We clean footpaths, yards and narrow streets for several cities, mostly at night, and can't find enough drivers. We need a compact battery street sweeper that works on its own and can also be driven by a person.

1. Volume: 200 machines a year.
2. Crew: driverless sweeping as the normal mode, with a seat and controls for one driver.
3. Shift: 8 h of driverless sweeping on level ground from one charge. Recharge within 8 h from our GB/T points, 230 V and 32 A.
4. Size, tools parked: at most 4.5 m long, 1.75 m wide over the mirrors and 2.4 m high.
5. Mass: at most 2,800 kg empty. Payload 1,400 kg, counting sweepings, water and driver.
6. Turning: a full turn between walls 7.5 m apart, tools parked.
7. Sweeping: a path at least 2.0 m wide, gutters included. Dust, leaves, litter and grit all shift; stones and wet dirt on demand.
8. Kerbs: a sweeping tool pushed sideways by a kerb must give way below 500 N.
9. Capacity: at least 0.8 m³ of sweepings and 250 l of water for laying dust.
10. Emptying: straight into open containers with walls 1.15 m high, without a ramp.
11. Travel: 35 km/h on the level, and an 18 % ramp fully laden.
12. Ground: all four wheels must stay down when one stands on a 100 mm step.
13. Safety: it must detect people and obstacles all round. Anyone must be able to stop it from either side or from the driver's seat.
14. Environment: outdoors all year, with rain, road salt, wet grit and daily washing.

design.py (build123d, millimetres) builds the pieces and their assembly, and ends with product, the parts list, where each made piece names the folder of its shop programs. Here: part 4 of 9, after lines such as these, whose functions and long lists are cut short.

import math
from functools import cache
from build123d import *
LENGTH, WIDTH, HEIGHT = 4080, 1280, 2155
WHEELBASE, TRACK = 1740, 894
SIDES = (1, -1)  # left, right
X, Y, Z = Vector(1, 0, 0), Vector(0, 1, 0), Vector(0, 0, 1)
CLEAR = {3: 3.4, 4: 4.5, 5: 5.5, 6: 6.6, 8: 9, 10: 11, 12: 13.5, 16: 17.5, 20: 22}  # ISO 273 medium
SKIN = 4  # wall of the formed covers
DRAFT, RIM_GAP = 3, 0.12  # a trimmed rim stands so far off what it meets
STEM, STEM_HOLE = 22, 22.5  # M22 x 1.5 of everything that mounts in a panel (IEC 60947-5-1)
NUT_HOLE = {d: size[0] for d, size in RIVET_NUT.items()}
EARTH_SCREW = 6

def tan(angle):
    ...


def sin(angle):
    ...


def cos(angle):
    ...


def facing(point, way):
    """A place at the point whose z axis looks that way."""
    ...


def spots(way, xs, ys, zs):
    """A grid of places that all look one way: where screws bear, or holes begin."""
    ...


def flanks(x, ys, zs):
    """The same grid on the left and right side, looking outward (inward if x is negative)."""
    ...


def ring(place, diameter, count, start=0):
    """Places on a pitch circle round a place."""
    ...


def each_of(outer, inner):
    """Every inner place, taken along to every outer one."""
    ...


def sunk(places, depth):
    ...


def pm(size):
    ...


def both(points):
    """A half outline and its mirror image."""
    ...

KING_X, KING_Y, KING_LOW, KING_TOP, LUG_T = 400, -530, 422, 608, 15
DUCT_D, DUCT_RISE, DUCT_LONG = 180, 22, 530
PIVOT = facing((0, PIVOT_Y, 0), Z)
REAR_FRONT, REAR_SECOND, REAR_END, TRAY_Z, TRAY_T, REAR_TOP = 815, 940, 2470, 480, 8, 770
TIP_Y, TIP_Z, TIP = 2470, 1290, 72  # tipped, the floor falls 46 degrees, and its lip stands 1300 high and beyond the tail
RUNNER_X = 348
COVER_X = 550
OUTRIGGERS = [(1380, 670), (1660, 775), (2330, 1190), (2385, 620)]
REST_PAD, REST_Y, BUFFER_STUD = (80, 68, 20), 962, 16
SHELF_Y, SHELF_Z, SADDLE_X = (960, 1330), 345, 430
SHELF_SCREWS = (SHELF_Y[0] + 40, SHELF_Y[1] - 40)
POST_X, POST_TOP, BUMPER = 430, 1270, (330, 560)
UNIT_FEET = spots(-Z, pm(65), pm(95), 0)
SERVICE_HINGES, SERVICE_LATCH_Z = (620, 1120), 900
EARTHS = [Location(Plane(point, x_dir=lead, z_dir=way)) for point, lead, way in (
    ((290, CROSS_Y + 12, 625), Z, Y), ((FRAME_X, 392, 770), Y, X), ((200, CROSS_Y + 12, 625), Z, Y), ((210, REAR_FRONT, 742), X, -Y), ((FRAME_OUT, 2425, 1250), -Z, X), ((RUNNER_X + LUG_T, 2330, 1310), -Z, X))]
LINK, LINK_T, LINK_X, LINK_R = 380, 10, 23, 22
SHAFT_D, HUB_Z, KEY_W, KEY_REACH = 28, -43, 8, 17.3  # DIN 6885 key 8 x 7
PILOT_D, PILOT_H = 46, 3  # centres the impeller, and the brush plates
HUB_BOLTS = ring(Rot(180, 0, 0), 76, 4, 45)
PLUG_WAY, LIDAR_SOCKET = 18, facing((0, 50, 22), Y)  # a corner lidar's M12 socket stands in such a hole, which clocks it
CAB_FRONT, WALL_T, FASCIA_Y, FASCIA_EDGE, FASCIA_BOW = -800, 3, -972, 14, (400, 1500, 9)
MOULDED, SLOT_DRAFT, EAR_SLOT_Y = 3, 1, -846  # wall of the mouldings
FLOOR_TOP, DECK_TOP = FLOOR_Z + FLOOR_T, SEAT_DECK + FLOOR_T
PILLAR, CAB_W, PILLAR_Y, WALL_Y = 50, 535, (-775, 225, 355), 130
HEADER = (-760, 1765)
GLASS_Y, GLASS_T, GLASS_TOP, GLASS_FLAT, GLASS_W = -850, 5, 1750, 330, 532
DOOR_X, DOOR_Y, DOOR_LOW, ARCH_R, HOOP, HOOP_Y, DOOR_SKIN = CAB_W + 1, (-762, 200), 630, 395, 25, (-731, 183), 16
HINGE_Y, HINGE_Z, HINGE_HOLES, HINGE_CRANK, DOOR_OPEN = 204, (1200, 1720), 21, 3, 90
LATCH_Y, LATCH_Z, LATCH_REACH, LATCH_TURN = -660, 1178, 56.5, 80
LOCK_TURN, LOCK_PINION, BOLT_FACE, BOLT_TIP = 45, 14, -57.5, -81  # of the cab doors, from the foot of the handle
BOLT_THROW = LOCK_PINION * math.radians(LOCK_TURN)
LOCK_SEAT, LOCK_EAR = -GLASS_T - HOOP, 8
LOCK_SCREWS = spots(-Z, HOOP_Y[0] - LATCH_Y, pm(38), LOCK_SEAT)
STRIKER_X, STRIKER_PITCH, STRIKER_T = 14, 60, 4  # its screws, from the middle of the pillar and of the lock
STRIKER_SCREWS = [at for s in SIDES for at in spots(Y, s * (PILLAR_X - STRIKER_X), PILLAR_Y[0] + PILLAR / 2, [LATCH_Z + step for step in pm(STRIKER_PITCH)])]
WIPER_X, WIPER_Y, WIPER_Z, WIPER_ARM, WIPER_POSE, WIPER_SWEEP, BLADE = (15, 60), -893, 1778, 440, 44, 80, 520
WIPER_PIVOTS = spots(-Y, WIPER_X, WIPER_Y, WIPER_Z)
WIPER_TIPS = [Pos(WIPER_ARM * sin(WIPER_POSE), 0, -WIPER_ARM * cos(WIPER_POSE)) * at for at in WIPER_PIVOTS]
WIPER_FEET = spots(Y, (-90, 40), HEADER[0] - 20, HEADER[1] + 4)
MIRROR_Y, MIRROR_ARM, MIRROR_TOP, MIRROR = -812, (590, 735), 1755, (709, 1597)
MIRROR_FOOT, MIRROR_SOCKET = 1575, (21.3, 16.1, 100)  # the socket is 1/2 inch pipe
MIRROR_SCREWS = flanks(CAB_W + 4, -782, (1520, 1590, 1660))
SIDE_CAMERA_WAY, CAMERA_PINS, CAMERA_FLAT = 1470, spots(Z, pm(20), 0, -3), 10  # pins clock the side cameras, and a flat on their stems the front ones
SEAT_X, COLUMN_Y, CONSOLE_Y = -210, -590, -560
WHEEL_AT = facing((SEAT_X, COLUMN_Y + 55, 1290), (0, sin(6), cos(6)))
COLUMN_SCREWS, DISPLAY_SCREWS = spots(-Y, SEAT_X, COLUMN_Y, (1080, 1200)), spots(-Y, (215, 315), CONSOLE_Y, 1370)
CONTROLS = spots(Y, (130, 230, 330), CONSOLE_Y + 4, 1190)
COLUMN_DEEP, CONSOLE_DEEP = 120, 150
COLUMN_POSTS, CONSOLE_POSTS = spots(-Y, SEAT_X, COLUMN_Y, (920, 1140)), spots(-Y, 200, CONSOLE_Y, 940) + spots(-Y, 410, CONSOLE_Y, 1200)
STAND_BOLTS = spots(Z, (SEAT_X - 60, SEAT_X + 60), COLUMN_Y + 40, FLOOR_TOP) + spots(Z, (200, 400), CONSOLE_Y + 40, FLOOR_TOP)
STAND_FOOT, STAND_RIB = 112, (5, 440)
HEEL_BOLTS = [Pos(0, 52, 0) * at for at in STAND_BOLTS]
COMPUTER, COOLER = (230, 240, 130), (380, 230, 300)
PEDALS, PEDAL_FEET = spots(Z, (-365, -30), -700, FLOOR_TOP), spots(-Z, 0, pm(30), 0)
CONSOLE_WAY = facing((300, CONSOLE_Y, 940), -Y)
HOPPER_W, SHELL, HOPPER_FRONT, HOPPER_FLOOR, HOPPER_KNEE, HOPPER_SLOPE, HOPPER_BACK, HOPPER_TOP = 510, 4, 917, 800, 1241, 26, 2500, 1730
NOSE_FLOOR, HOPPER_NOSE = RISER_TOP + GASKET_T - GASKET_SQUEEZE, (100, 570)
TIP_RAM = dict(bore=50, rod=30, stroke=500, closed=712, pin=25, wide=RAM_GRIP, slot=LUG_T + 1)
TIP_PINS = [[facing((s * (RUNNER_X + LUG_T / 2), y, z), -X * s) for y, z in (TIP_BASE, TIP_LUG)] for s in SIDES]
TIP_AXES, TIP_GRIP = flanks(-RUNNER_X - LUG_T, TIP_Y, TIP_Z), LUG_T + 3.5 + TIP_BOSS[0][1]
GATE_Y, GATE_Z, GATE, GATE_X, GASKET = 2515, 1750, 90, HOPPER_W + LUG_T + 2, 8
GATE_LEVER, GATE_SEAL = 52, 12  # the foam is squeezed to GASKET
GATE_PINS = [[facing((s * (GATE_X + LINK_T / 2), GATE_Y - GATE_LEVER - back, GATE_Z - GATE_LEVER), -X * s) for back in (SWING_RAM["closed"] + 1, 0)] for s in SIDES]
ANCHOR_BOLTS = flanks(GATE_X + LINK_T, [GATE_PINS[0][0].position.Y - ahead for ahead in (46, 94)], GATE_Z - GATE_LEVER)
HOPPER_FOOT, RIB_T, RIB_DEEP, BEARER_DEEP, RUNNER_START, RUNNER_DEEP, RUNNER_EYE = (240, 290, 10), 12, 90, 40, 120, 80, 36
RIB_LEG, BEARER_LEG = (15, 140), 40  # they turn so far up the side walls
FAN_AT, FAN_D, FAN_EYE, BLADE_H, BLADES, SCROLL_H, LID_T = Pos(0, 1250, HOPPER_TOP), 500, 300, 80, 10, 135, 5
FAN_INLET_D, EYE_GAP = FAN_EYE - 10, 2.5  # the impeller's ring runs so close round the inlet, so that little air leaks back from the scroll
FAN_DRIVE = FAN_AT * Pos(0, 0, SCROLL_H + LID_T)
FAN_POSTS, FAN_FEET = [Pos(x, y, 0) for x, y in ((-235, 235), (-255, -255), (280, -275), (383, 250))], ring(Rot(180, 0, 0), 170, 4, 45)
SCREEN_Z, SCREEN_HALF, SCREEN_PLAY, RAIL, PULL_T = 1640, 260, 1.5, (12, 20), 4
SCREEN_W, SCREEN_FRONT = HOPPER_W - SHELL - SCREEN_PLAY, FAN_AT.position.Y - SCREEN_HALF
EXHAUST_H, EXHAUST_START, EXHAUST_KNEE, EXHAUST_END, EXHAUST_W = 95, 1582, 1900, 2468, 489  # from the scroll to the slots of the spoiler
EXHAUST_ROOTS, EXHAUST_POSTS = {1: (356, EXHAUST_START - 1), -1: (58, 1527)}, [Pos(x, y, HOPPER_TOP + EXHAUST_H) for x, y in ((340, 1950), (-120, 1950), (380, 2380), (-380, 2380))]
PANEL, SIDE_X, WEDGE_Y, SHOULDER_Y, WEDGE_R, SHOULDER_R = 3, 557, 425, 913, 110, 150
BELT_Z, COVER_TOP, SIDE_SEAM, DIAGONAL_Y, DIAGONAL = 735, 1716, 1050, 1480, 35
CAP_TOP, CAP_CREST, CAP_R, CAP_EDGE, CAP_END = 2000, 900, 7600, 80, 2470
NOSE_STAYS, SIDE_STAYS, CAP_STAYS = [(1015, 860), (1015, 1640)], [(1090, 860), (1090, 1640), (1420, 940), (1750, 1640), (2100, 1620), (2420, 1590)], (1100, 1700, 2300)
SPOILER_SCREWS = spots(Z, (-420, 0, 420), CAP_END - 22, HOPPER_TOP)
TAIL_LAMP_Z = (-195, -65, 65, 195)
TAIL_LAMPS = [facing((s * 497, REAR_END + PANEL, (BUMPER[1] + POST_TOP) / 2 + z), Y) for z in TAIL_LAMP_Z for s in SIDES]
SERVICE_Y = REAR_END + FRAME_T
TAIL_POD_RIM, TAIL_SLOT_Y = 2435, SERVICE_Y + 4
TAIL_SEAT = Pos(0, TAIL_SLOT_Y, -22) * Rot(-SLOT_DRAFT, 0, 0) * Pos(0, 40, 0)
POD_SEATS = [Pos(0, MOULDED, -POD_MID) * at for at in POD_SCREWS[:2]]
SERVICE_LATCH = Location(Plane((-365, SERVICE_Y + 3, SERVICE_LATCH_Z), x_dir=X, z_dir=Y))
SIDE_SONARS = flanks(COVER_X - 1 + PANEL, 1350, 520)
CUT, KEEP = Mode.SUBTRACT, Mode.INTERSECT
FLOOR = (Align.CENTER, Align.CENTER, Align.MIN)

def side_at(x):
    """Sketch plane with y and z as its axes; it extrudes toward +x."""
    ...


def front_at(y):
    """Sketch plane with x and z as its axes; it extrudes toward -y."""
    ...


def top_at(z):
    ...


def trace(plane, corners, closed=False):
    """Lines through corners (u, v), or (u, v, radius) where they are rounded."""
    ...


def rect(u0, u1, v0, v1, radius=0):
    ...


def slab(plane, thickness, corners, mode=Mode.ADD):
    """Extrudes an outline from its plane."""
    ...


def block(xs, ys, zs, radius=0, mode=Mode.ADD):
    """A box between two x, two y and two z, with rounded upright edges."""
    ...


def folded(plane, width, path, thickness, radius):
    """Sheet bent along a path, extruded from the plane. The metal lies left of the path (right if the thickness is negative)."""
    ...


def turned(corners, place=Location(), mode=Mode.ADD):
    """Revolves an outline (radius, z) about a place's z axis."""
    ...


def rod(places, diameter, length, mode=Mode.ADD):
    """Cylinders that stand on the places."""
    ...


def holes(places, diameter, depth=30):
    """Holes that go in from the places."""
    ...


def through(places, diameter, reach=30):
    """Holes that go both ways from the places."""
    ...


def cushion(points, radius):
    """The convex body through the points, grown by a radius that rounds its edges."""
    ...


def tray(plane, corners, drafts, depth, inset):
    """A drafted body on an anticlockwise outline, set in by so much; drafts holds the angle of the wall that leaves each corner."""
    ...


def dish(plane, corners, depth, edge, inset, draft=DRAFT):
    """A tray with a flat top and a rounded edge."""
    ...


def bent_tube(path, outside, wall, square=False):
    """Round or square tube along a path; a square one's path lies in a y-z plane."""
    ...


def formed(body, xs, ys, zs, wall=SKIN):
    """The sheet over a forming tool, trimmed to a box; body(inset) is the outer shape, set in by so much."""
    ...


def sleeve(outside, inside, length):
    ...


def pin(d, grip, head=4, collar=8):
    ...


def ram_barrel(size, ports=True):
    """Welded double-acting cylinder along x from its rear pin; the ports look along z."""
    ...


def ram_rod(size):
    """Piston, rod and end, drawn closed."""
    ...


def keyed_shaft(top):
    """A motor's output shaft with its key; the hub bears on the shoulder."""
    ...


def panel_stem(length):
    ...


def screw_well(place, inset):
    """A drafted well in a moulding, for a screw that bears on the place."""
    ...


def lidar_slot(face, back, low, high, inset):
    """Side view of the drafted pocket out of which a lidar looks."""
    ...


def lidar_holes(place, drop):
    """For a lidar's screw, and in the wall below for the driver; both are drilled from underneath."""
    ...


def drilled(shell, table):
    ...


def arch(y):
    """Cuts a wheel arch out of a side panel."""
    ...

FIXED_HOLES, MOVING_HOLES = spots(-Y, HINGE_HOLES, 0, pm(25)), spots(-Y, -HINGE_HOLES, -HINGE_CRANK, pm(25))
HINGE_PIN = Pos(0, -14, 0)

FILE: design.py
def hinge_leaf(side, seat, knuckles):
    with BuildPart() as leaf:
        slab(front_at(seat), 5, rect(side * 9.5, side * 32, *pm(40), 4))
        for z0, z1 in knuckles:
            block((0, side * 14), (seat - 0.5, -17), (z0, z1))
            rod([HINGE_PIN * Pos(0, 0, z0)], 16, z1 - z0)
        through(FIXED_HOLES if side > 0 else MOVING_HOLES, CLEAR[6])
        if side > 0:
            block((9, 19), pm(10), pm(8.1), mode=CUT)
        else:
            slab(top_at(-8), 16, [(-3, -14), (-3, -32, 3), (14, -32), (14, -24), (3, -24), (3, -14)])  # this heel lands on the body, through the other leaf
        rod([HINGE_PIN * Pos(0, 0, -17)], 8 if side > 0 else 8.1, 34, Mode.ADD if side > 0 else CUT)
    return leaf.part


@cache
def make_fixed_leaf():
    return hinge_leaf(1, 0, ((-17, -8.1), (8.1, 17)))


@cache
def make_moving_leaf():
    return hinge_leaf(-1, -HINGE_CRANK, ((-8, 8),))


LATCH = "key-locking lever handle, sprung to a detent, M22 housing and 8 mm square spindle"


def square_end(z, length):
    """The square on a spindle, with its tapped hole; it points to -z from the shoulder."""
    block(pm(4), pm(4), (z - length, z))
    holes([facing((0, 0, z - length), -Z)], 5, 12)


@cache
def make_latch_housing():
    with BuildPart() as housing:
        turned([(6.05, -LATCH_REACH + 0.2), (STEM / 2, -LATCH_REACH + 0.2), (STEM / 2, 0), (22, 0), (22, 5, 2), (6.05, 8)])
    return housing.part


@cache
def make_latch_handle():
    with BuildPart() as handle:
        add(cushion([(x, y, z) for x, half in ((-6, 6), (105, 4)) for y in pm(half) for z in (27, 29)], 7))
        turned([(0, -LATCH_REACH), (6, -LATCH_REACH), (6, 8.2), (11, 8.2), (11, 26), (0, 26)])
        square_end(-LATCH_REACH, 4.8)
    return handle.part


@cache
def make_latch_tongue():
    """Of the service door."""
    with BuildPart() as tongue:
        slab(top_at(-LATCH_REACH - 5), 5, rect(-112, 14, *pm(13), 10))
        block(pm(4.1), pm(4.1), (-LATCH_REACH - 5, 0), mode=CUT)
    return tongue.part


DOOR_LOCK = "two-stage slam lock for cab doors, 9 kN, with inside handle; a rack draws its sprung bolt"
DOOR_WINDOW = "cab window 780 x 370, toughened glass 4 mm in a rubber frame"


def bolt_body(play, throw, mode=Mode.ADD):
    """The lock's bolt and its rack; with play and throw, the room for them in the case."""
    zs = (BOLT_FACE - 14 - play, BOLT_FACE + play)
    block((BOLT_TIP, throw + play - 45), pm(8 + play), zs, mode=mode)
    block((-55 - play, throw + play - 45), (-21 - play, 0), zs, mode=mode)
    block((-55, throw + play + 10), (-21 - play, play - LOCK_PINION - 0.4), zs, mode=mode)


@cache
def make_door_lock():
    with BuildPart() as lock:
        block((-71, 26), pm(26), (-LATCH_REACH + 0.1, LOCK_SEAT), 3)
        slab(top_at(-76), 76 - LATCH_REACH + 0.1, [(-71, -26, 3), (26, -26, 3), (26, -LOCK_PINION - 0.2), (-LOCK_PINION - 2, -LOCK_PINION - 0.2), (-LOCK_PINION - 2, 26), (-71, 26, 3)])
        for s in SIDES:
            block((-78.5, -56), (s * 25.5, s * 48), (LOCK_SEAT - LOCK_EAR, LOCK_SEAT), 4)
        through(LOCK_SCREWS, CLEAR[8])
        holes([Location()], STEM + 0.4, LATCH_REACH)
        bolt_body(0.1, BOLT_THROW, CUT)
    return lock.part


@cache
def make_door_bolt():
    with BuildPart() as bolt:
        bolt_body(0, 0)
        slab(front_at(10), 20, [(BOLT_TIP, BOLT_FACE - 2), (BOLT_TIP, BOLT_FACE - 14), (BOLT_TIP + 10, BOLT_FACE - 14)], CUT)  # it rides over the keeper on this
    return bolt.part


@cache
def make_inside_handle():
    """It lies flat on the lock, and its grip reaches back past the console."""
    with BuildPart() as handle:
        add(cushion([(x, y, z) for x, half in ((14, 3), (175, 5)) for y in pm(half) for z in (-67, -65)], 6))
        rod([Pos(0, 0, -74)], 2 * LOCK_PINION, 74 - LATCH_REACH)
        block(pm(4.1), pm(4.1), (-LATCH_REACH - 5, 0), mode=CUT)
        holes([Pos(0, 0, -LATCH_REACH - 5)], 12, 50)
    return handle.part


@cache
def make_door_striker():
    """Two ramped teeth: the first holds a door that is not quite shut."""
    with BuildPart() as striker:
        foot, root, crest = PILLAR_Y[0] + PILLAR / 2 - LATCH_Y, BOLT_TIP - 0.5, BOLT_TIP + 7.5
        teeth = [p for z in (BOLT_FACE + 14.5, BOLT_FACE + 0.5) for p in ((root, z + 12), (crest, z + 2), (crest, z), (root, z))]
        slab(front_at(8), 16, [(foot, BOLT_FACE + 26.5), *teeth[:-1], (foot, BOLT_FACE + 0.5)])
        slab(side_at(foot), STRIKER_T, rect(*pm(STRIKER_PITCH + 9), BOLT_FACE + 0.5, BOLT_FACE + 26.5, 5))
        through([LATCHES[0].inverse() * at for at in STRIKER_SCREWS[:2]], CLEAR[6])
    return striker.part


LATCHES = [Location(Plane((s * (DOOR_X + GLASS_T), LATCH_Y, LATCH_Z), x_dir=Y, z_dir=X * s)) for s in SIDES]


# ================================================================ wiper and mirrors
WIPER = "pantograph wiper motor 24 V 50 W with idler spindle and park switch"


def make_wiper_motor():
    with BuildPart() as motor:
        block((-105, 85), (-842, HEADER[0] - 20), (GLASS_TOP + 4, WIPER_Z + 26), 8)
        rod(spots(-X, -100, -812, WIPER_Z + 6), 56, 90)
        rod(sunk(WIPER_PIVOTS, 52), 24, 34)
        holes(WIPER_PIVOTS, 12.1, 80)
        holes(WIPER_FEET, 6, 14)
    return motor.part


@cache
def make_wiper_spindle():
    with BuildPart() as part:
        rod([Location()], 12, 79.8)
        square_end(0, 2.8)
    return part.part


@cache
def make_wiper_arm():
    with BuildPart() as arm:
        slab(top_at(-3), 3, [(-11, -11, 10), (40, -11, 40), (WIPER_ARM - 30, -5, 40), (WIPER_ARM + 9, -9, 8), (WIPER_ARM + 9, 9, 8), (WIPER_ARM - 30, 5, 40), (40, 11, 40), (-11, 11, 10)])
        block(pm(4.1), pm(4.1), (-3, 0), mode=CUT)
        through([Pos(WIPER_ARM, 0, 0)], 8)
    return arm.part


WIPER_ARMS = [Location(Plane(at.position, x_dir=(sin(WIPER_POSE), 0, -cos(WIPER_POSE)), z_dir=Y)) for at in WIPER_PIVOTS]


WIPER_BLADE = "sprung wiper blade 520 with pantograph adaptor, 8 N on the glass"


def make_wiper_blade():
    x, _, z = WIPER_TIPS[0].position
    with BuildPart() as blade:
        slab(front_at(WIPER_Y + 12), 12, rect(x - 16, x + WIPER_X[1] - WIPER_X[0] + 8, z - 8, z + 8, 7))
        rod(WIPER_TIPS, 7.92, 3.3)
        holes(sunk(WIPER_TIPS, -3.3), 5, 10)
        z -= 20
        slab(side_at(x - 15), 8, [(GLASS_Y - 8, z - BLADE / 2), (GLASS_Y - 8, z + BLADE / 2), (GLASS_Y - 11, z + BLADE / 2), (WIPER_Y + 6, z + 40), (WIPER_Y + 6, z - 20), (GLASS_Y - 11, z - BLADE / 2)])
    return blade.part


def make_wiper_rubber():
    x, _, z = WIPER_TIPS[0].position
    with BuildPart() as lip:
        slab(top_at(z - 20 - BLADE / 2), BLADE, [(x - 15, GLASS_Y - 8), (x - 7, GLASS_Y - 8), (x - 9.5, GLASS_Y + 0.3), (x - 12.5, GLASS_Y + 0.3)])
    return lip.part


@cache
def make_mirror_bracket():
    with BuildPart() as bracket:
        folded(top_at(-98), 196, [(CAB_W, -768), (CAB_W, MIRROR_Y), (614, MIRROR_Y)], 4, 4)
        through([Pos(0, 0, -MIRROR_MID) * at for at in MIRROR_SCREWS[:3]], CLEAR[6], 8)
        seats = spots(-Y, 575, MIRROR_Y, pm(66))
        through(seats, CLEAR[6], 8)
        through(each_of(seats, CAMERA_PINS), 4.1, 8)
    return bracket.part


MIRROR_MID = sum(at.position.Z for at in MIRROR_SCREWS) / len(MIRROR_SCREWS)
MIRROR_BRACKETS = [Pos(0, 0, MIRROR_MID) * Rot(0, turn, 0) for turn in (0, 180)]
MIRROR_PATH = trace(front_at(0), [(MIRROR_ARM[0], MIRROR_FOOT), (MIRROR_ARM[0], MIRROR_TOP, 40), (MIRROR_ARM[1], MIRROR_TOP, 40), (MIRROR_ARM[1], MIRROR[1])])
MIRROR_ARMS = [Pos(0, MIRROR_Y - MIRROR_SOCKET[0] / 2, 0) * Rot(0, 0, turn) for turn in (0, 180)]
MIRRORS = spots(Z, pm(MIRROR_ARM[1]), MIRROR_Y - MIRROR_SOCKET[0] / 2, MIRROR[1] + 25)
MIRROR_SOCKETS = spots(Z, pm(MIRROR_ARM[0]), MIRROR_Y - MIRROR_SOCKET[0] / 2, MIRROR_FOOT)
SIDE_CAMERAS = spots(-Y, pm(575), MIRROR_Y, MIRROR_MID - 66)


@cache
def make_mirror_arm():
    return bent_tube(MIRROR_PATH, 16, 2)


@cache
def make_mirror_socket():
    return sleeve(*MIRROR_SOCKET)


def mirror_head(side):
    x, z = side * (MIRROR[0] - MIRROR_ARM[1]), -25
    with BuildPart() as head:
        add(cushion([(x + s * (52 - shy), y, z + t * (110 - shy)) for s in SIDES for t in SIDES for y, shy in ((32, 12), (48, 0))], 16))
        slab(front_at(70), 10, rect(x - 58, x + 58, z - 116, z + 116, 14), CUT)  # the glass lies in here
        block(pm(26), (-13, 20), pm(15), 5)  # clamp
        rod(spots(-Y, pm(15), -13, 0), 9, 3)  # heads of its screws
        through([Location()], 16, 16)
    return head.part


def make_left_mirror():
    return mirror_head(1)


def make_right_mirror():
    return mirror_head(-1)


@cache
def make_side_camera():
    with BuildPart() as camera:
        block(pm(30), pm(32), (0, 44), 6)
        turned([(0, 44), (11, 44), (11, 48), (0, 51)])
        rod(CAMERA_PINS, 4, 3)
        holes([facing((0, 0, 0), -Z)], 6, 12)
    return camera.part


# ================================================================ inside the cab
COLUMN = [(SEAT_X - 93, 860, 30), (SEAT_X + 93, 860, 30), (SEAT_X + 93, 1257, 30), (SEAT_X - 93, 1257, 30)]
CONSOLE = [(125, 880, 40), (462, 880, 40), (462, 1280, 75), (53, 1280, 36), (53, 1090, 60), (125, 1000, 60)]


def column_body(inset):
    return dish(front_at(COLUMN_Y), COLUMN, COLUMN_DEEP, 20, inset)


def console_body(inset):
    return dish(front_at(CONSOLE_Y), CONSOLE, CONSOLE_DEEP, 25, inset)


COLUMN_HOLES, CONSOLE_HOLES = ([(at, CLEAR[6]) for at in sunk(posts, -deep)] for posts, deep in ((COLUMN_POSTS, COLUMN_DEEP), (CONSOLE_POSTS, CONSOLE_DEEP)))


def make_column_shroud():
    with BuildPart() as shroud:
        formed(column_body, pm(WIDTH), (CAB_FRONT, COLUMN_Y), (0, HEIGHT))
        through([at for at, _ in COLUMN_HOLES], CLEAR[6])
    return shroud.part


def make_console_shell():
    with BuildPart() as shell:
        formed(console_body, pm(WIDTH), (CAB_FRONT, CONSOLE_Y), (0, HEIGHT))
        through([at for at, _ in CONSOLE_HOLES], CLEAR[6])
    return shell.part


def shell_post(deep):
    with BuildPart() as post:
        Cylinder(8, deep - SKIN, align=FLOOR)
        holes([Pos(0, 0, deep - SKIN)], 6, 12)
    return post.part


@cache
def make_column_post():
    return shell_post(COLUMN_DEEP)


@cache
def make_console_post():
    return shell_post(CONSOLE_DEEP)


def stand(y, corners, bolts):
    """An upright plate with a foot on the floor."""
    folded(side_at(-WIDTH), 2 * WIDTH, [(y, 1500), (y, FLOOR_TOP), (y + STAND_FOOT, FLOOR_TOP)], 4, 5)
    slab(front_at(0), LENGTH, corners, KEEP)
    through(bolts, CLEAR[8])


@cache
def make_stand_rib():
    """Two of them make a stand a channel, which bears a driver who pulls himself in by the wheel."""
    thick, high = STAND_RIB
    with BuildPart() as rib:
        slab(side_at(-thick / 2), thick, [(4, 10), (10, 4), (STAND_FOOT - 4, 4), (STAND_FOOT - 4, 30, 10), (34, high, 15), (4, high)])
    return rib.part


def make_column_stand():
    with BuildPart() as plate:
        stand(COLUMN_Y, [(COLUMN[0][0], 0), (COLUMN[1][0], 0), *COLUMN[2:]], STAND_BOLTS[:2] + HEEL_BOLTS[:2])
        through(COLUMN_SCREWS, CLEAR[8])
    return plate.part


def make_console_stand():
    with BuildPart() as plate:
        stand(CONSOLE_Y, [(CONSOLE[0][0], 0), (CONSOLE[1][0], 0), CONSOLE[2], (335, 1280), (335, 1395, 15), (195, 1395, 15), (195, 1280), *CONSOLE[3:]], STAND_BOLTS[2:] + HEEL_BOLTS[2:])
        through(CONTROLS, STEM_HOLE)
        through(DISPLAY_SCREWS, CLEAR[6])
        through([CONSOLE_WAY], 30)
    return plate.part


STEERING = "steer-by-wire column with friction brake, dual angle sensor and 290 mm wheel, CAN"


def make_steering_column():
    with BuildPart() as column:
        block((SEAT_X - 40, SEAT_X + 40), (COLUMN_Y + 4, COLUMN_Y + 85), (1050, 1230), 12)
        rod(sunk([WHEEL_AT], 70), 56, 70)
        holes([WHEEL_AT], 20.1, 50)
        holes(sunk(COLUMN_SCREWS, 4), 8, 16)
    return column.part


def make_steering_wheel():
    with BuildPart() as wheel:
        turned([(0, -49.8), (10, -49.8), (10, 0.2), (38, 0.2), (44, 34, 8), (0, 36)])
        with Locations(Pos(0, 0, 28)):
            Torus(131, 14)
        for at in ring(Location(), 0, 3, 90):
            slab(Plane(at).offset(20), 12, [(30, -18), (130, -9), (130, 9), (30, 18)])
    return wheel.part


def make_display():
    with BuildPart() as display:
        slab(front_at(CONSOLE_Y + 40), 36, rect(100, 430, 1286, 1472, 14))
        slab(front_at(CONSOLE_Y + 41), 2, rect(114, 416, 1300, 1458, 3), CUT)
        holes(sunk(DISPLAY_SCREWS, 4), 6, 12)
    return display.part


def make_joystick():
    with BuildPart() as stick:
        turned([(0, 0), (22, 0), (20, 8), (6, 26), (6, 48), (14, 58, 8), (12, 80, 9), (0, 80)])
        panel_stem(40)
    return stick.part


def make_key_switch():
    with BuildPart() as switch:
        turned([(0, 0), (15, 0), (14, 10), (0, 10)])
        block(pm(1.2), pm(11), (10, 36))
        panel_stem(40)
    return switch.part


@cache
def make_pedal():
    with BuildPart() as pedal:
        slab(side_at(-35), 70, [(-50, 0), (70, 0), (70, 22, 6), (-62, 140, 5), (-72, 128, 5), (20, 42), (-50, 30, 6)])
        holes(PEDAL_FEET, 8, 14)
    return pedal.part


@cache
def make_seat():
    with BuildPart() as seat:
        block(pm(160), pm(170), (0, 45), 25)
        add(cushion([(x, y, z) for x in pm(190) for y, top in ((-220, 88), (150, 72)) for z in (65, top)], 40))
        add(cushion([(s * half, y + thick, z) for s in SIDES for half, y, z in ((185, 150, 90), (190, 190, 470), (130, 208, 680)) for thick in (0, 15)], 40))
        holes(UNIT_FEET, 8, 18)
    return seat.part


def cased_unit(size, sockets, fins=0, feet=UNIT_FEET):
    """A bought unit in a case on four tapped feet, with its sockets on the face toward -y."""
    wide, long, high = size
    with BuildPart() as unit:
        block(pm(wide / 2), pm(long / 2), (0, high), 12)
        for k in range(fins):
            x = (k + 0.5 - fins / 2) * (wide - 30) / fins
            block((x - 3, x + 3), pm(long / 2 - 15), (high - 12, high), mode=CUT)
        rod(spots(-Y, [(k + 0.5 - sockets / 2) * 45 for k in range(sockets)], -long / 2, high / 2), 26, 16)
        holes(feet, 8, 18)
    return unit.part


def make_computer():
    return cased_unit(COMPUTER, 4, 12)


def make_air_conditioner():
    return cased_unit(COOLER, 2, 16)

# ================================================================ hopper
def slope_z(y):
    return HOPPER_FLOOR + (y - HOPPER_KNEE) * tan(HOPPER_SLOPE)


BELLY = [(HOPPER_FRONT, HOPPER_FLOOR), (HOPPER_KNEE, HOPPER_FLOOR), (HOPPER_BACK, slope_z(HOPPER_BACK))]
NOSE_PLAN = [(HOPPER_W - 1.65 * SHELL, HOPPER_FRONT + SHELL), HOPPER_NOSE]


def make_hopper_belly():
    with BuildPart() as belly:
        folded(side_at(SHELL - HOPPER_W), 2 * (HOPPER_W - SHELL), [(HOPPER_FRONT, NOSE_FLOOR), *BELLY], SHELL, 4)
    return belly.part


@cache
def make_hopper_side():
    with BuildPart() as side:
        slab(side_at(0), SHELL, [*BELLY, (HOPPER_BACK, HOPPER_TOP - SHELL), (HOPPER_FRONT, HOPPER_TOP - SHELL)])
    return side.part


def make_hopper_nose():
    with BuildPart() as nose:
        folded(top_at(NOSE_FLOOR + SHELL), HOPPER_TOP - NOSE_FLOOR - 2 * SHELL, both(NOSE_PLAN), SHELL, 4)
    return nose.part

def make_nose_floor():
    with BuildPart() as floor:
        slab(top_at(NOSE_FLOOR), SHELL, both([(HOPPER_NOSE[0] + 3, HOPPER_NOSE[1] - 4), (HOPPER_W - SHELL, HOPPER_FRONT - 2), (HOPPER_W - SHELL, HOPPER_FRONT + SHELL)]))
        through([PIVOT * Pos(0, 0, NOSE_FLOOR)], DUCT_D - 6)
    return floor.part


def make_hopper_top():
    with BuildPart() as top:
        slab(top_at(HOPPER_TOP - SHELL), SHELL, both([(HOPPER_NOSE[0] + 3, HOPPER_NOSE[1] - 4), (HOPPER_W, HOPPER_FRONT), (HOPPER_W, HOPPER_BACK)]))
        through([FAN_AT], FAN_EYE - 16)
        through(SPOILER_SCREWS, CLEAR[6])
    return top.part


def make_inlet_pipe():
    return sleeve(DUCT_D, DUCT_D - 6, 330)  # 0.83 m3 of sweepings lie below its mouth


def make_deflector():
    with BuildPart() as plate:
        folded(side_at(-100), 200, [(HOPPER_NOSE[1] + 2.1, 1560), (720, 1700, 150), (900, 1590)], 3, 150)
    return plate.part


@cache
def make_debris_screen():
    """A drawer: it is pulled out through the open gate to be washed."""
    back, top = SCREEN_FRONT + 2 * SCREEN_HALF, HOPPER_TOP - SHELL - SCREEN_PLAY
    with BuildPart() as screen:
        folded(side_at(-SCREEN_W), 2 * SCREEN_W, [(SCREEN_FRONT, top), (SCREEN_FRONT, SCREEN_Z), (back, SCREEN_Z), (back, top)], 2, 3)
        with Locations(top_at(SCREEN_Z) * Pos(0, SCREEN_FRONT + SCREEN_HALF)):
            with GridLocations(240, 22, 4, 21):
                Box(220, 10, 10, mode=CUT)
        for at in SPOILER_SCREWS:  # it passes their nuts
            block((at.position.X - 8, at.position.X + 8), (SCREEN_FRONT, back), (top - 9, top), mode=CUT)
    return screen.part


@cache
def make_screen_pull():
    """The shut gate stands behind its end, and keeps the screen in."""
    root, end = SCREEN_FRONT + 2 * SCREEN_HALF, HOPPER_BACK - 6
    with BuildPart() as pull:
        slab(side_at(-PULL_T / 2), PULL_T, [(root, SCREEN_Z + 6), (root + 6, SCREEN_Z), (end, SCREEN_Z, 5), (end, SCREEN_Z + 45, 15), (end - 70, SCREEN_Z + 45, 15), (end - 110, SCREEN_Z + 20, 30), (root, SCREEN_Z + 20)])
        through(spots(X, 0, end - 35, SCREEN_Z + 23), 26)
    return pull.part


@cache
def make_screen_rail():
    """Its nose stops the screen."""
    wide, low, nose, end = RAIL[0], SCREEN_Z - RAIL[1], SCREEN_FRONT - 20, HOPPER_BACK - 10
    with BuildPart() as rail:
        slab(side_at(-wide / 2), wide, [(nose, low), (end, low), (end, SCREEN_Z - 4), (end - 12, SCREEN_Z), (SCREEN_FRONT, SCREEN_Z), (SCREEN_FRONT, SCREEN_Z + 25), (nose, SCREEN_Z + 25)])
    return rail.part


SLOPE = Plane((-LUG_T / 2, HOPPER_KNEE, HOPPER_FLOOR), x_dir=(0, cos(HOPPER_SLOPE), sin(HOPPER_SLOPE)), z_dir=X)
RAM_ON_SLOPE, PIVOT_ON_SLOPE = (SLOPE.to_local_coords(at.position) for at in (TIP_PINS[0][1], TIP_AXES[0]))
RIB_AT, *BEARERS = (Location(Plane(SLOPE.from_local_coords((run, 0, LUG_T / 2)), x_dir=X, z_dir=-SLOPE.x_dir)) for run in (RAM_ON_SLOPE.X - 60, RUNNER_START, PIVOT_ON_SLOPE.X + RUNNER_EYE + RIB_T))
RIB_ENDS = [RIB_AT * Pos(0, 0, RIB_T / 2) * Rot(0, turn, 0) for turn in (0, 180)]


@cache
def make_hopper_rib():
    """With its two ends, it hands the cylinders' thrust from the runners to the side walls."""
    with BuildPart() as rib:
        block(pm(RUNNER_X), (-RIB_DEEP, 0), (0, RIB_T))
    return rib.part


@cache
def make_rib_end():
    with BuildPart() as end:
        slab(top_at(-RIB_T / 2), RIB_T, [(RUNNER_X + LUG_T, 0), (HOPPER_W, 0), (HOPPER_W, RIB_LEG[1]), (HOPPER_W + RIB_LEG[0], RIB_LEG[1], 5), (HOPPER_W + RIB_LEG[0], -30, 15), (RUNNER_X + 60, -RIB_DEEP, 30), (RUNNER_X + LUG_T, -RIB_DEEP)])
    return end.part


@cache
def make_hopper_bearer():
    """The runners end on two of these, and not on the bare floor."""
    with BuildPart() as bearer:
        slab(top_at(0), RIB_T, both([(HOPPER_W + 0.2, 0), (HOPPER_W + 0.2, BEARER_LEG), (HOPPER_W + RIB_LEG[0], BEARER_LEG, 5), (HOPPER_W + RIB_LEG[0], -BEARER_DEEP, 15)]))
    return bearer.part


@cache
def make_hopper_foot():
    wide, long, thick = HOPPER_FOOT
    with BuildPart() as foot:
        block(pm(wide / 2), pm(long / 2), (-thick, 0), 15)
    return foot.part


@cache
def make_runner():
    (a, b, _), (c, d, _) = RAM_ON_SLOPE, PIVOT_ON_SLOPE
    with BuildPart() as runner:
        slab(SLOPE, LUG_T, [(RUNNER_START, 0), (RUNNER_START, 5 - BEARER_DEEP), (a - 260, -RUNNER_DEEP, 60), (a - 28, b - 32, 28), (a + 30, b - 32, 22), (a + 38, -RUNNER_DEEP, 6), (c - 140, -RUNNER_DEEP, 40),
                            (c - 30, d - RUNNER_EYE, 34), (c + RUNNER_EYE, d - RUNNER_EYE, 34), (c + RUNNER_EYE, 0)])
        through([TIP_PINS[0][1], TIP_AXES[0]], 25, WIDTH)
        through(EARTHS[5:], EARTH_SCREW, WIDTH)
    return runner.part


@cache
def make_tip_pin():
    return pin(25, TIP_GRIP)


@cache
def make_tip_barrel():
    return ram_barrel(TIP_RAM)


@cache
def make_tip_rod():
    return ram_rod(TIP_RAM)


@cache
def make_hopper_buffer():
    high = HOPPER_FLOOR - HOPPER_FOOT[2] - REAR_TOP
    with BuildPart() as buffer:
        turned([(0, -BUFFER_STUD), (5, -BUFFER_STUD), (5, 0), (34, 0), (33, high, 3), (0, high)])
    return buffer.part


def make_hopper_switch():
    """It sees the hopper's nose when that is down; the machine only creeps while it doesn't."""
    with BuildPart() as switch:
        turned([(0, 0), (14, 0), (14, 2), (0, 2)])
        panel_stem(24)
    return switch.part


@cache
def make_gate_lug():
    """The open gate's outer face lands under its finger."""
    stop = GATE_Z - (GATE_Y - HOPPER_BACK - GASKET - 4)
    with BuildPart() as lug:
        slab(side_at(-LUG_T / 2), LUG_T, [(GATE_Y - 100, GATE_Z - 35), (GATE_Y - 16, GATE_Z - 35, 10), (GATE_Y + 26, GATE_Z - 18, 20), (GATE_Y + 30, stop, 3), (GATE_Y + 64, stop, 3), (GATE_Y + 64, GATE_Z + 19, 5), (GATE_Y + 22, GATE_Z + 26, 22), (GATE_Y - 100, GATE_Z - 10)])
        through(spots(X, 0, GATE_Y, GATE_Z), 20)
    return lug.part


@cache
def make_gate_arm():
    _, y, z = GATE_PINS[0][1].position
    with BuildPart() as arm:
        slab(side_at(-LINK_T / 2), LINK_T, [(HOPPER_BACK + GASKET - 4, 1420), (GATE_Y + 8, 1420), (GATE_Y + 28, GATE_Z + 26, 24), (GATE_Y - 24, GATE_Z + 26, 22), (GATE_Y - 24, z + 20, 8), (y - 20, z + 20, 19), (y - 20, z - 20, 19), (HOPPER_BACK + GASKET - 4, z - 20, 15)])
        through(spots(X, 0, GATE_Y, GATE_Z), 23)
        through(spots(X, 0, y, z), 20)
    return arm.part


def make_gate():
    low = slope_z(HOPPER_BACK) - 14
    with BuildPart() as gate:
        folded(side_at(-GATE_X), 2 * GATE_X, [(HOPPER_BACK + GASKET, HOPPER_TOP + 4), (HOPPER_BACK + GASKET, low), (HOPPER_BACK + GASKET + 35, low)], 4, 5)
        for s in SIDES:
            block((s * (HOPPER_W - 5), s * WIDTH), (HOPPER_BACK, LENGTH), (GATE_Z - 50, HEIGHT), mode=CUT)
    return gate.part


def make_gate_seal():
    low = slope_z(HOPPER_BACK)
    with BuildPart() as seal:
        slab(front_at(HOPPER_BACK + GASKET), GATE_SEAL, rect(*pm(HOPPER_W - 0.5), low - 5, HOPPER_TOP + 3, 3))
        slab(front_at(HOPPER_BACK + GASKET), GATE_SEAL, rect(*pm(HOPPER_W - 22), low + 18, HOPPER_TOP - 18, 6), CUT)
    return seal.part


@cache
def make_anchor_boss():
    with BuildPart() as boss:
        Cylinder(20, GATE_X - HOPPER_W, align=FLOOR)
        through([Location()], 12)
    return boss.part


@cache
def make_gate_anchor():
    """The cylinder is pinned to it on the bench, where pliers reach the circlip; then it is bolted on."""
    _, y, z = GATE_PINS[0][0].position
    with BuildPart() as lug:
        slab(side_at(-LINK_T / 2), LINK_T, rect(y - 116, y + 22, z - 22, z + 22, 20))
        through(ANCHOR_BOLTS[:2], 12.5, WIDTH)
        through(spots(X, 0, y, z), 20)
    return lug.part


# ================================================================ fan
def make_fan_inlet():
    """One jig holds it round, and central to the fan's posts, while they are welded."""
    return sleeve(FAN_INLET_D, FAN_EYE - 16, 22)


def make_fan_scroll():
    with BuildPart() as scroll:
        folded(top_at(0), SCROLL_H, [(60, 272), (-290, 272, 268), (-290, -320, 288), (355, -320, 338), (355, 330)], -3, 0)
    return scroll.part


@cache
def make_fan_post():
    with BuildPart() as post:
        Cylinder(12.5, SCROLL_H, align=FLOOR)
        holes([Pos(0, 0, SCROLL_H)], 8, 16)
    return post.part


def make_fan_lid():
    with BuildPart() as lid:
        slab(top_at(-LID_T), LID_T, [(-300, 282, 90), (-300, -330, 110), (365, -330, 160), (400, 100, 200), (400, 330, 20), (-10, 330, 20), (-40, 282, 20)])
        through(FAN_POSTS + FAN_FEET, CLEAR[8])
        through([Location()], 110.4)
    return lid.part


FAN_MOTOR = "axial-flux PM motor 400 V 6 kW, 3200 rpm, sealed bearings and shaft seal"


def make_fan_motor():
    with BuildPart() as motor:
        turned([(17.55, -4), (55, -4), (55, 0), (112, 0), (112, 92, 10), (40, 102), (0, 102), (0, 90), (17.55, 90)])
        block((-30, 30), (105, 145), (25, 75), 6)
        holes(FAN_FEET, 8, 16)
    return motor.part


def make_fan_shaft():
    with BuildPart() as shaft:
        keyed_shaft(89.8)
    return shaft.part


def make_impeller_disc():
    """Its seat is bored H7 after welding; the impeller is then balanced on it to ISO 21940 G6.3, by grinding the rims."""
    with BuildPart() as disc:
        add(sleeve(FAN_D, PILOT_D, 3))
        through(HUB_BOLTS, CLEAR[8])
    return disc.part


def make_impeller_ring():
    return sleeve(FAN_D, FAN_INLET_D + 2 * EYE_GAP, 2)


@cache
def make_impeller_blade():
    """Curved backward: seen from above, the fan turns anticlockwise, as its scroll opens."""
    with BuildPart() as blade:
        folded(top_at(0), BLADE_H, [(FAN_EYE / 2 + 6, 0), (205, -62, 180), (200, -142)], -3, 0)
    return blade.part


def exhaust_wall(side):
    """Stands on the hopper's top, and steps over the spoiler's foot."""
    start = Vector(*EXHAUST_ROOTS[side], HOPPER_TOP)
    line = Vector(side * EXHAUST_W, EXHAUST_END, HOPPER_TOP) - start
    run = lambda y: (y - start.Y) / line.normalized().Y
    high, low = SCROLL_H - 1, EXHAUST_H - 0.5
    with BuildPart() as wall:
        slab(Plane(start, x_dir=line, z_dir=line.cross(Z)).offset(min(side, 0) * 2), 2,
             [(0, 0), (run(CAP_END - 44), 0), (run(CAP_END - 44), 5), (line.length, 5), (line.length, low), (run(EXHAUST_KNEE - 4), low), (max(run(EXHAUST_START), 1), high), (0, high)])
    return wall.part


@cache
def make_left_exhaust_wall():
    return exhaust_wall(1)


@cache
def make_right_exhaust_wall():
    return exhaust_wall(-1)


@cache
def make_exhaust_post():
    with BuildPart() as post:
        Cylinder(12.5, EXHAUST_H, align=FLOOR)
        holes([Pos(0, 0, EXHAUST_H)], 6, 12)
    return post.part


@cache
def make_exhaust_lid():
    flat = HOPPER_TOP + EXHAUST_H
    with BuildPart() as lid:
        folded(side_at(-WIDTH), 2 * WIDTH, [(EXHAUST_START, HOPPER_TOP + SCROLL_H), (EXHAUST_KNEE, flat), (EXHAUST_END + 2, flat)], 2, 3)
        slab(top_at(0), HEIGHT, [(EXHAUST_ROOTS[1][0] + 7, EXHAUST_START - 5), (EXHAUST_W + 7, EXHAUST_END + 5), (-EXHAUST_W - 10, EXHAUST_END + 5), (EXHAUST_ROOTS[-1][0] - 8, EXHAUST_ROOTS[-1][1])], KEEP)
        through(EXHAUST_POSTS, CLEAR[6], 10)
    return lid.part


IMPELLER = FAN_DRIVE * Pos(0, 0, HUB_Z - 3)


# ================================================================ covers of the rear body
def stays(table, x=SIDE_X):
    return [at for y, z in table for at in flanks(x, y, z)]


CAP_SCREWS = [facing((s * (SIDE_X + PANEL - (1757 - COVER_TOP - 2) * tan(DRAFT)), y, 1757), (s, 0, tan(DRAFT))) for y in CAP_STAYS for s in SIDES]


def upright(places):
    """The same places, turned so that their y looks up."""
    return [Location(Plane(at.position, x_dir=Z.cross(at.z_axis.direction), z_dir=at.z_axis.direction)) for at in places]


@cache
def make_cover_stay():
    with BuildPart() as stay:
        folded(side_at(-20), 40, [(16, 0), (-24, 0), (-24, HOPPER_W - SIDE_X), (10, HOPPER_W - SIDE_X)], 3, 3)
        through([Location()], NUT_HOLE[6], 5)
    return stay.part


@cache
def make_top_stay():
    x, _, z = (CAP_SCREWS[0] * Pos(0, 0, -SKIN - 0.3)).position
    wall = lambda height: (x - (height - z) * tan(DRAFT), height)
    with BuildPart() as stay:
        folded(front_at(20), 40, [(HOPPER_W - 30, HOPPER_TOP), wall(HOPPER_TOP), wall(z + 12)], 3, 3)
        through([Pos(0, -CAP_STAYS[0], 0) * CAP_SCREWS[0]], NUT_HOLE[6], 12)
    return stay.part


def wedge(x, shoulder, end):
    """Plan of a cover from its end at the side, round the shoulder, toward the nose."""
    return [(x, end), (x, shoulder, SHOULDER_R)]


def make_nose_cover():
    with BuildPart() as cover:
        folded(top_at(BELT_Z), COVER_TOP - BELT_Z, both([*wedge(SIDE_X, SHOULDER_Y, SIDE_SEAM - 2), (0, WEDGE_Y, WEDGE_R)]), PANEL, 0)
        for s in SIDES:
            along = Vector(s * SIDE_X, SHOULDER_Y - WEDGE_Y).normalized()
            slab(Plane((0, WEDGE_Y, 0), x_dir=along, z_dir=along.cross(Z)).offset(-60), 120, [(-10, 0), (640, 0), (640, BELT_Z), (520, 1020, 400), (130, 1380, 60), (-10, 1380)], CUT)
        through(stays(NOSE_STAYS), CLEAR[6])
    return cover.part


def diagonal_z(y):
    return BELT_Z + (y - DIAGONAL_Y) * tan(DIAGONAL)


@cache
def make_side_cover():
    with BuildPart() as cover:
        slab(side_at(0), PANEL, [(SIDE_SEAM + 2, BELT_Z), (DIAGONAL_Y, BELT_Z, 30), (HOPPER_BACK + 20, diagonal_z(HOPPER_BACK + 20), 60), (CAP_END, COVER_TOP), (SIDE_SEAM + 2, COVER_TOP)])
        for low in (860, 1010, 1160):  # slanted slots
            slab(side_at(0), PANEL, [(1520, low, 6), (1520 + (1500 - low) / tan(DIAGONAL), 1500, 4), (1520 + (1430 - low) / tan(DIAGONAL), 1500, 10), (1520, low + 70, 10)], CUT)
        through([facing((0, y, z), X) for y, z in SIDE_STAYS], CLEAR[6])
    return cover.part


@cache
def top_cover_body(inset):
    out = SIDE_X + PANEL
    plan = [(0, WEDGE_Y - 3.3, WEDGE_R + PANEL), (out, SHOULDER_Y - 1, SHOULDER_R + PANEL), (out, CAP_END + 130, 100), (-out, CAP_END + 130, 100), (-out, SHOULDER_Y - 1, SHOULDER_R + PANEL)]
    with BuildPart() as body:
        add(tray(top_at(COVER_TOP + 2), plan, [DRAFT] * len(plan), CAP_TOP - COVER_TOP + 10, inset))
        rod([facing((-WIDTH, CAP_CREST, CAP_TOP - CAP_R), X) * Rot(0, 0, -90)], 2 * (CAP_R - inset), 2 * WIDTH, KEEP)
        fillet(body.edges(Select.NEW), CAP_EDGE - inset)
    return body.part


TOP_COVER_HOLES = [(at, CLEAR[6]) for at in CAP_SCREWS]


def make_top_cover():
    with BuildPart() as cover:
        formed(top_cover_body, pm(WIDTH), (0, CAP_END), (COVER_TOP + 2, HEIGHT))
        through(CAP_SCREWS, CLEAR[6], 16)
    return cover.part


def make_spoiler():
    y = CAP_END + 2
    with BuildPart() as spoiler:
        folded(side_at(-500), 1000, [(y - 42, HOPPER_TOP), (y + 3, HOPPER_TOP), (y + 3, 1840), (2592, 1915), (2520, 1925)], 3, 4)
        for x in (-375, -125, 125, 375):  # the fan blows out here
            for z in (1752, 1778, 1804):
                slab(front_at(y + 10), 20, rect(x - 110, x + 110, z, z + 18, 8), CUT)
        through(SPOILER_SCREWS, CLEAR[6], 8)
    return spoiler.part


def sill_cover(side):
    x = COVER_X - 1
    path = [(side * u, *rest) for u, *rest in (*wedge(x, 890, DIAGONAL_Y + 18), (380, 742))]
    with BuildPart() as cover:
        folded(top_at(SHELF_Z), BELT_Z - 10 - SHELF_Z, path, side * PANEL, 0)
        arch(WHEELBASE)
        through(SILL_SCREWS, CLEAR[6])
        through(SIDE_SONARS, STEM_HOLE)
    return cover.part


SILL_SCREWS = flanks(COVER_X - 1 + PANEL, SHELF_SCREWS, SHELF_Z + 34) + flanks(COVER_X - 1 + PANEL, OUTRIGGERS[0][0], OUTRIGGERS[0][1] + 10)
QUARTER_SCREWS = stays([(y, z + 10) for y, z in OUTRIGGERS[1:]], COVER_X - 1 + PANEL)


def make_left_sill():
    return sill_cover(1)


def make_right_sill():
    return sill_cover(-1)


@cache
def make_quarter_panel():
    front, back = DIAGONAL_Y + 22, REAR_END - 53
    with BuildPart() as panel:
        slab(side_at(0), PANEL, [(front, SHELF_Z), (back, SHELF_Z, 10), (back, diagonal_z(back) - 14, 10), (front, diagonal_z(front) - 14, 10)])
        arch(WHEELBASE)
        slab(side_at(0), PANEL, [(2030, 720, 6), (2070, 700, 6), (2290, 1100, 6), (2265, 1125, 6)], CUT)
        through([facing((0, y, z + 10), X) for y, z in OUTRIGGERS[1:]], CLEAR[6])
    return panel.part


@cache
def make_corner_panel():
    half = (POST_TOP - BUMPER[1]) / 2
    with BuildPart() as panel:
        folded(top_at(-half), 2 * half, [(POST_X + 20, REAR_END), (COVER_X - 1, REAR_END), (COVER_X - 1, REAR_END - 50)], PANEL, 6)
        through(spots(Y, TAIL_LAMPS[0].position.X, REAR_END, TAIL_LAMP_Z), STEM_HOLE)
    return panel.part


@cache
def make_round_lamp():
    with BuildPart() as lamp:
        turned([(0, 0), (40, 0), (40, 10), (35, 10), (33, 20, 8), (0, 23)])
        panel_stem(20)
    return lamp.part


@cache
def make_sonar():
    with BuildPart() as sonar:
        turned([(0, 0), (14, 0), (13, 3), (8, 3), (8, 2), (0, 2)])
        panel_stem(24)
    return sonar.part


@cache
def tail_pod_body(inset):
    """Drawn about its middle height, so that it serves both sides."""
    shell = [(x, y, s * half) for s in SIDES for x, y, half in ((480, 2420, 97), (484, 2530, 90), (570, 2420, 97), (614, 2420, 73), (610, 2530, 70), (585, 2552, 69), (530, 2552, 69))]
    with BuildPart() as body:
        add(cushion(shell, 12 - inset))
        block((0, WIDTH), (0, TAIL_POD_RIM), pm(200), mode=CUT)
        with BuildPart(mode=CUT):
            slab(side_at(0), WIDTH, lidar_slot(2600, TAIL_SLOT_Y, -22, 22, inset))
            slab(top_at(-100), 200, [(537 - inset, 2400), (533 - inset, 2600), (WIDTH, 2600), (WIDTH, 2400)], KEEP)
        for at in POD_SEATS:
            screw_well(at, inset)
    return body.part


@cache
def tail_pod_shell():
    with BuildPart() as shell:
        add(tail_pod_body(0))
        add(tail_pod_body(MOULDED), mode=CUT)
        slab(top_at(-200), 400, [(0, TAIL_POD_RIM), (COVER_X + 6, TAIL_POD_RIM), (COVER_X + 4, SERVICE_Y), (0, SERVICE_Y)], CUT)
        through(POD_SEATS, CLEAR[6], MOULDED)
        through(spots(Y, 578, TAIL_SLOT_Y, 0), PLUG_WAY, 10)
    return shell.part


TAIL_POD_HOLES = [row for turn in (0, 180) for row in lidar_holes(Pos(578, 0, 0) * Rot(0, turn, 0) * TAIL_SEAT, 85)]
TAIL_POD_GATE = facing((625.3, TAIL_POD_RIM, 0), X)


@cache
def make_tail_pod():
    return drilled(tail_pod_shell(), TAIL_POD_HOLES)


SERVICE_PLACES = [Location(Plane((POST_X - HINGE_HOLES, SERVICE_Y, z), x_dir=X, z_dir=-Z)) for z in SERVICE_HINGES]


def make_service_door():
    with BuildPart() as door:
        slab(front_at(SERVICE_Y + 3), 3, rect(-POST_X + 8, POST_X - HINGE_HOLES - 3, BUMPER[1] + 5, POST_TOP - 5, 15))
        for s in SIDES:  # the hopper's pivots stand out here
            slab(front_at(SERVICE_Y + 3), 3, rect(s * 272, s * WIDTH, TIP_Z - 80, HEIGHT, 15), CUT)
        for z in range(970, 1160, 32):  # the radiator breathes here
            for x in pm(130):
                slab(front_at(SERVICE_Y + 3), 3, rect(x - 115, x + 115, z, z + 11, 5), CUT)
        through(each_of(SERVICE_PLACES, MOVING_HOLES), CLEAR[6])
        through([SERVICE_LATCH], STEM_HOLE)
    return door.part


def make_striker():
    with BuildPart() as striker:
        slab(front_at(SERVICE_Y - 40), 12, rect(-POST_X - 14, -POST_X + 14, SERVICE_LATCH_Z - 25, SERVICE_LATCH_Z + 25, 4))
    return striker.part
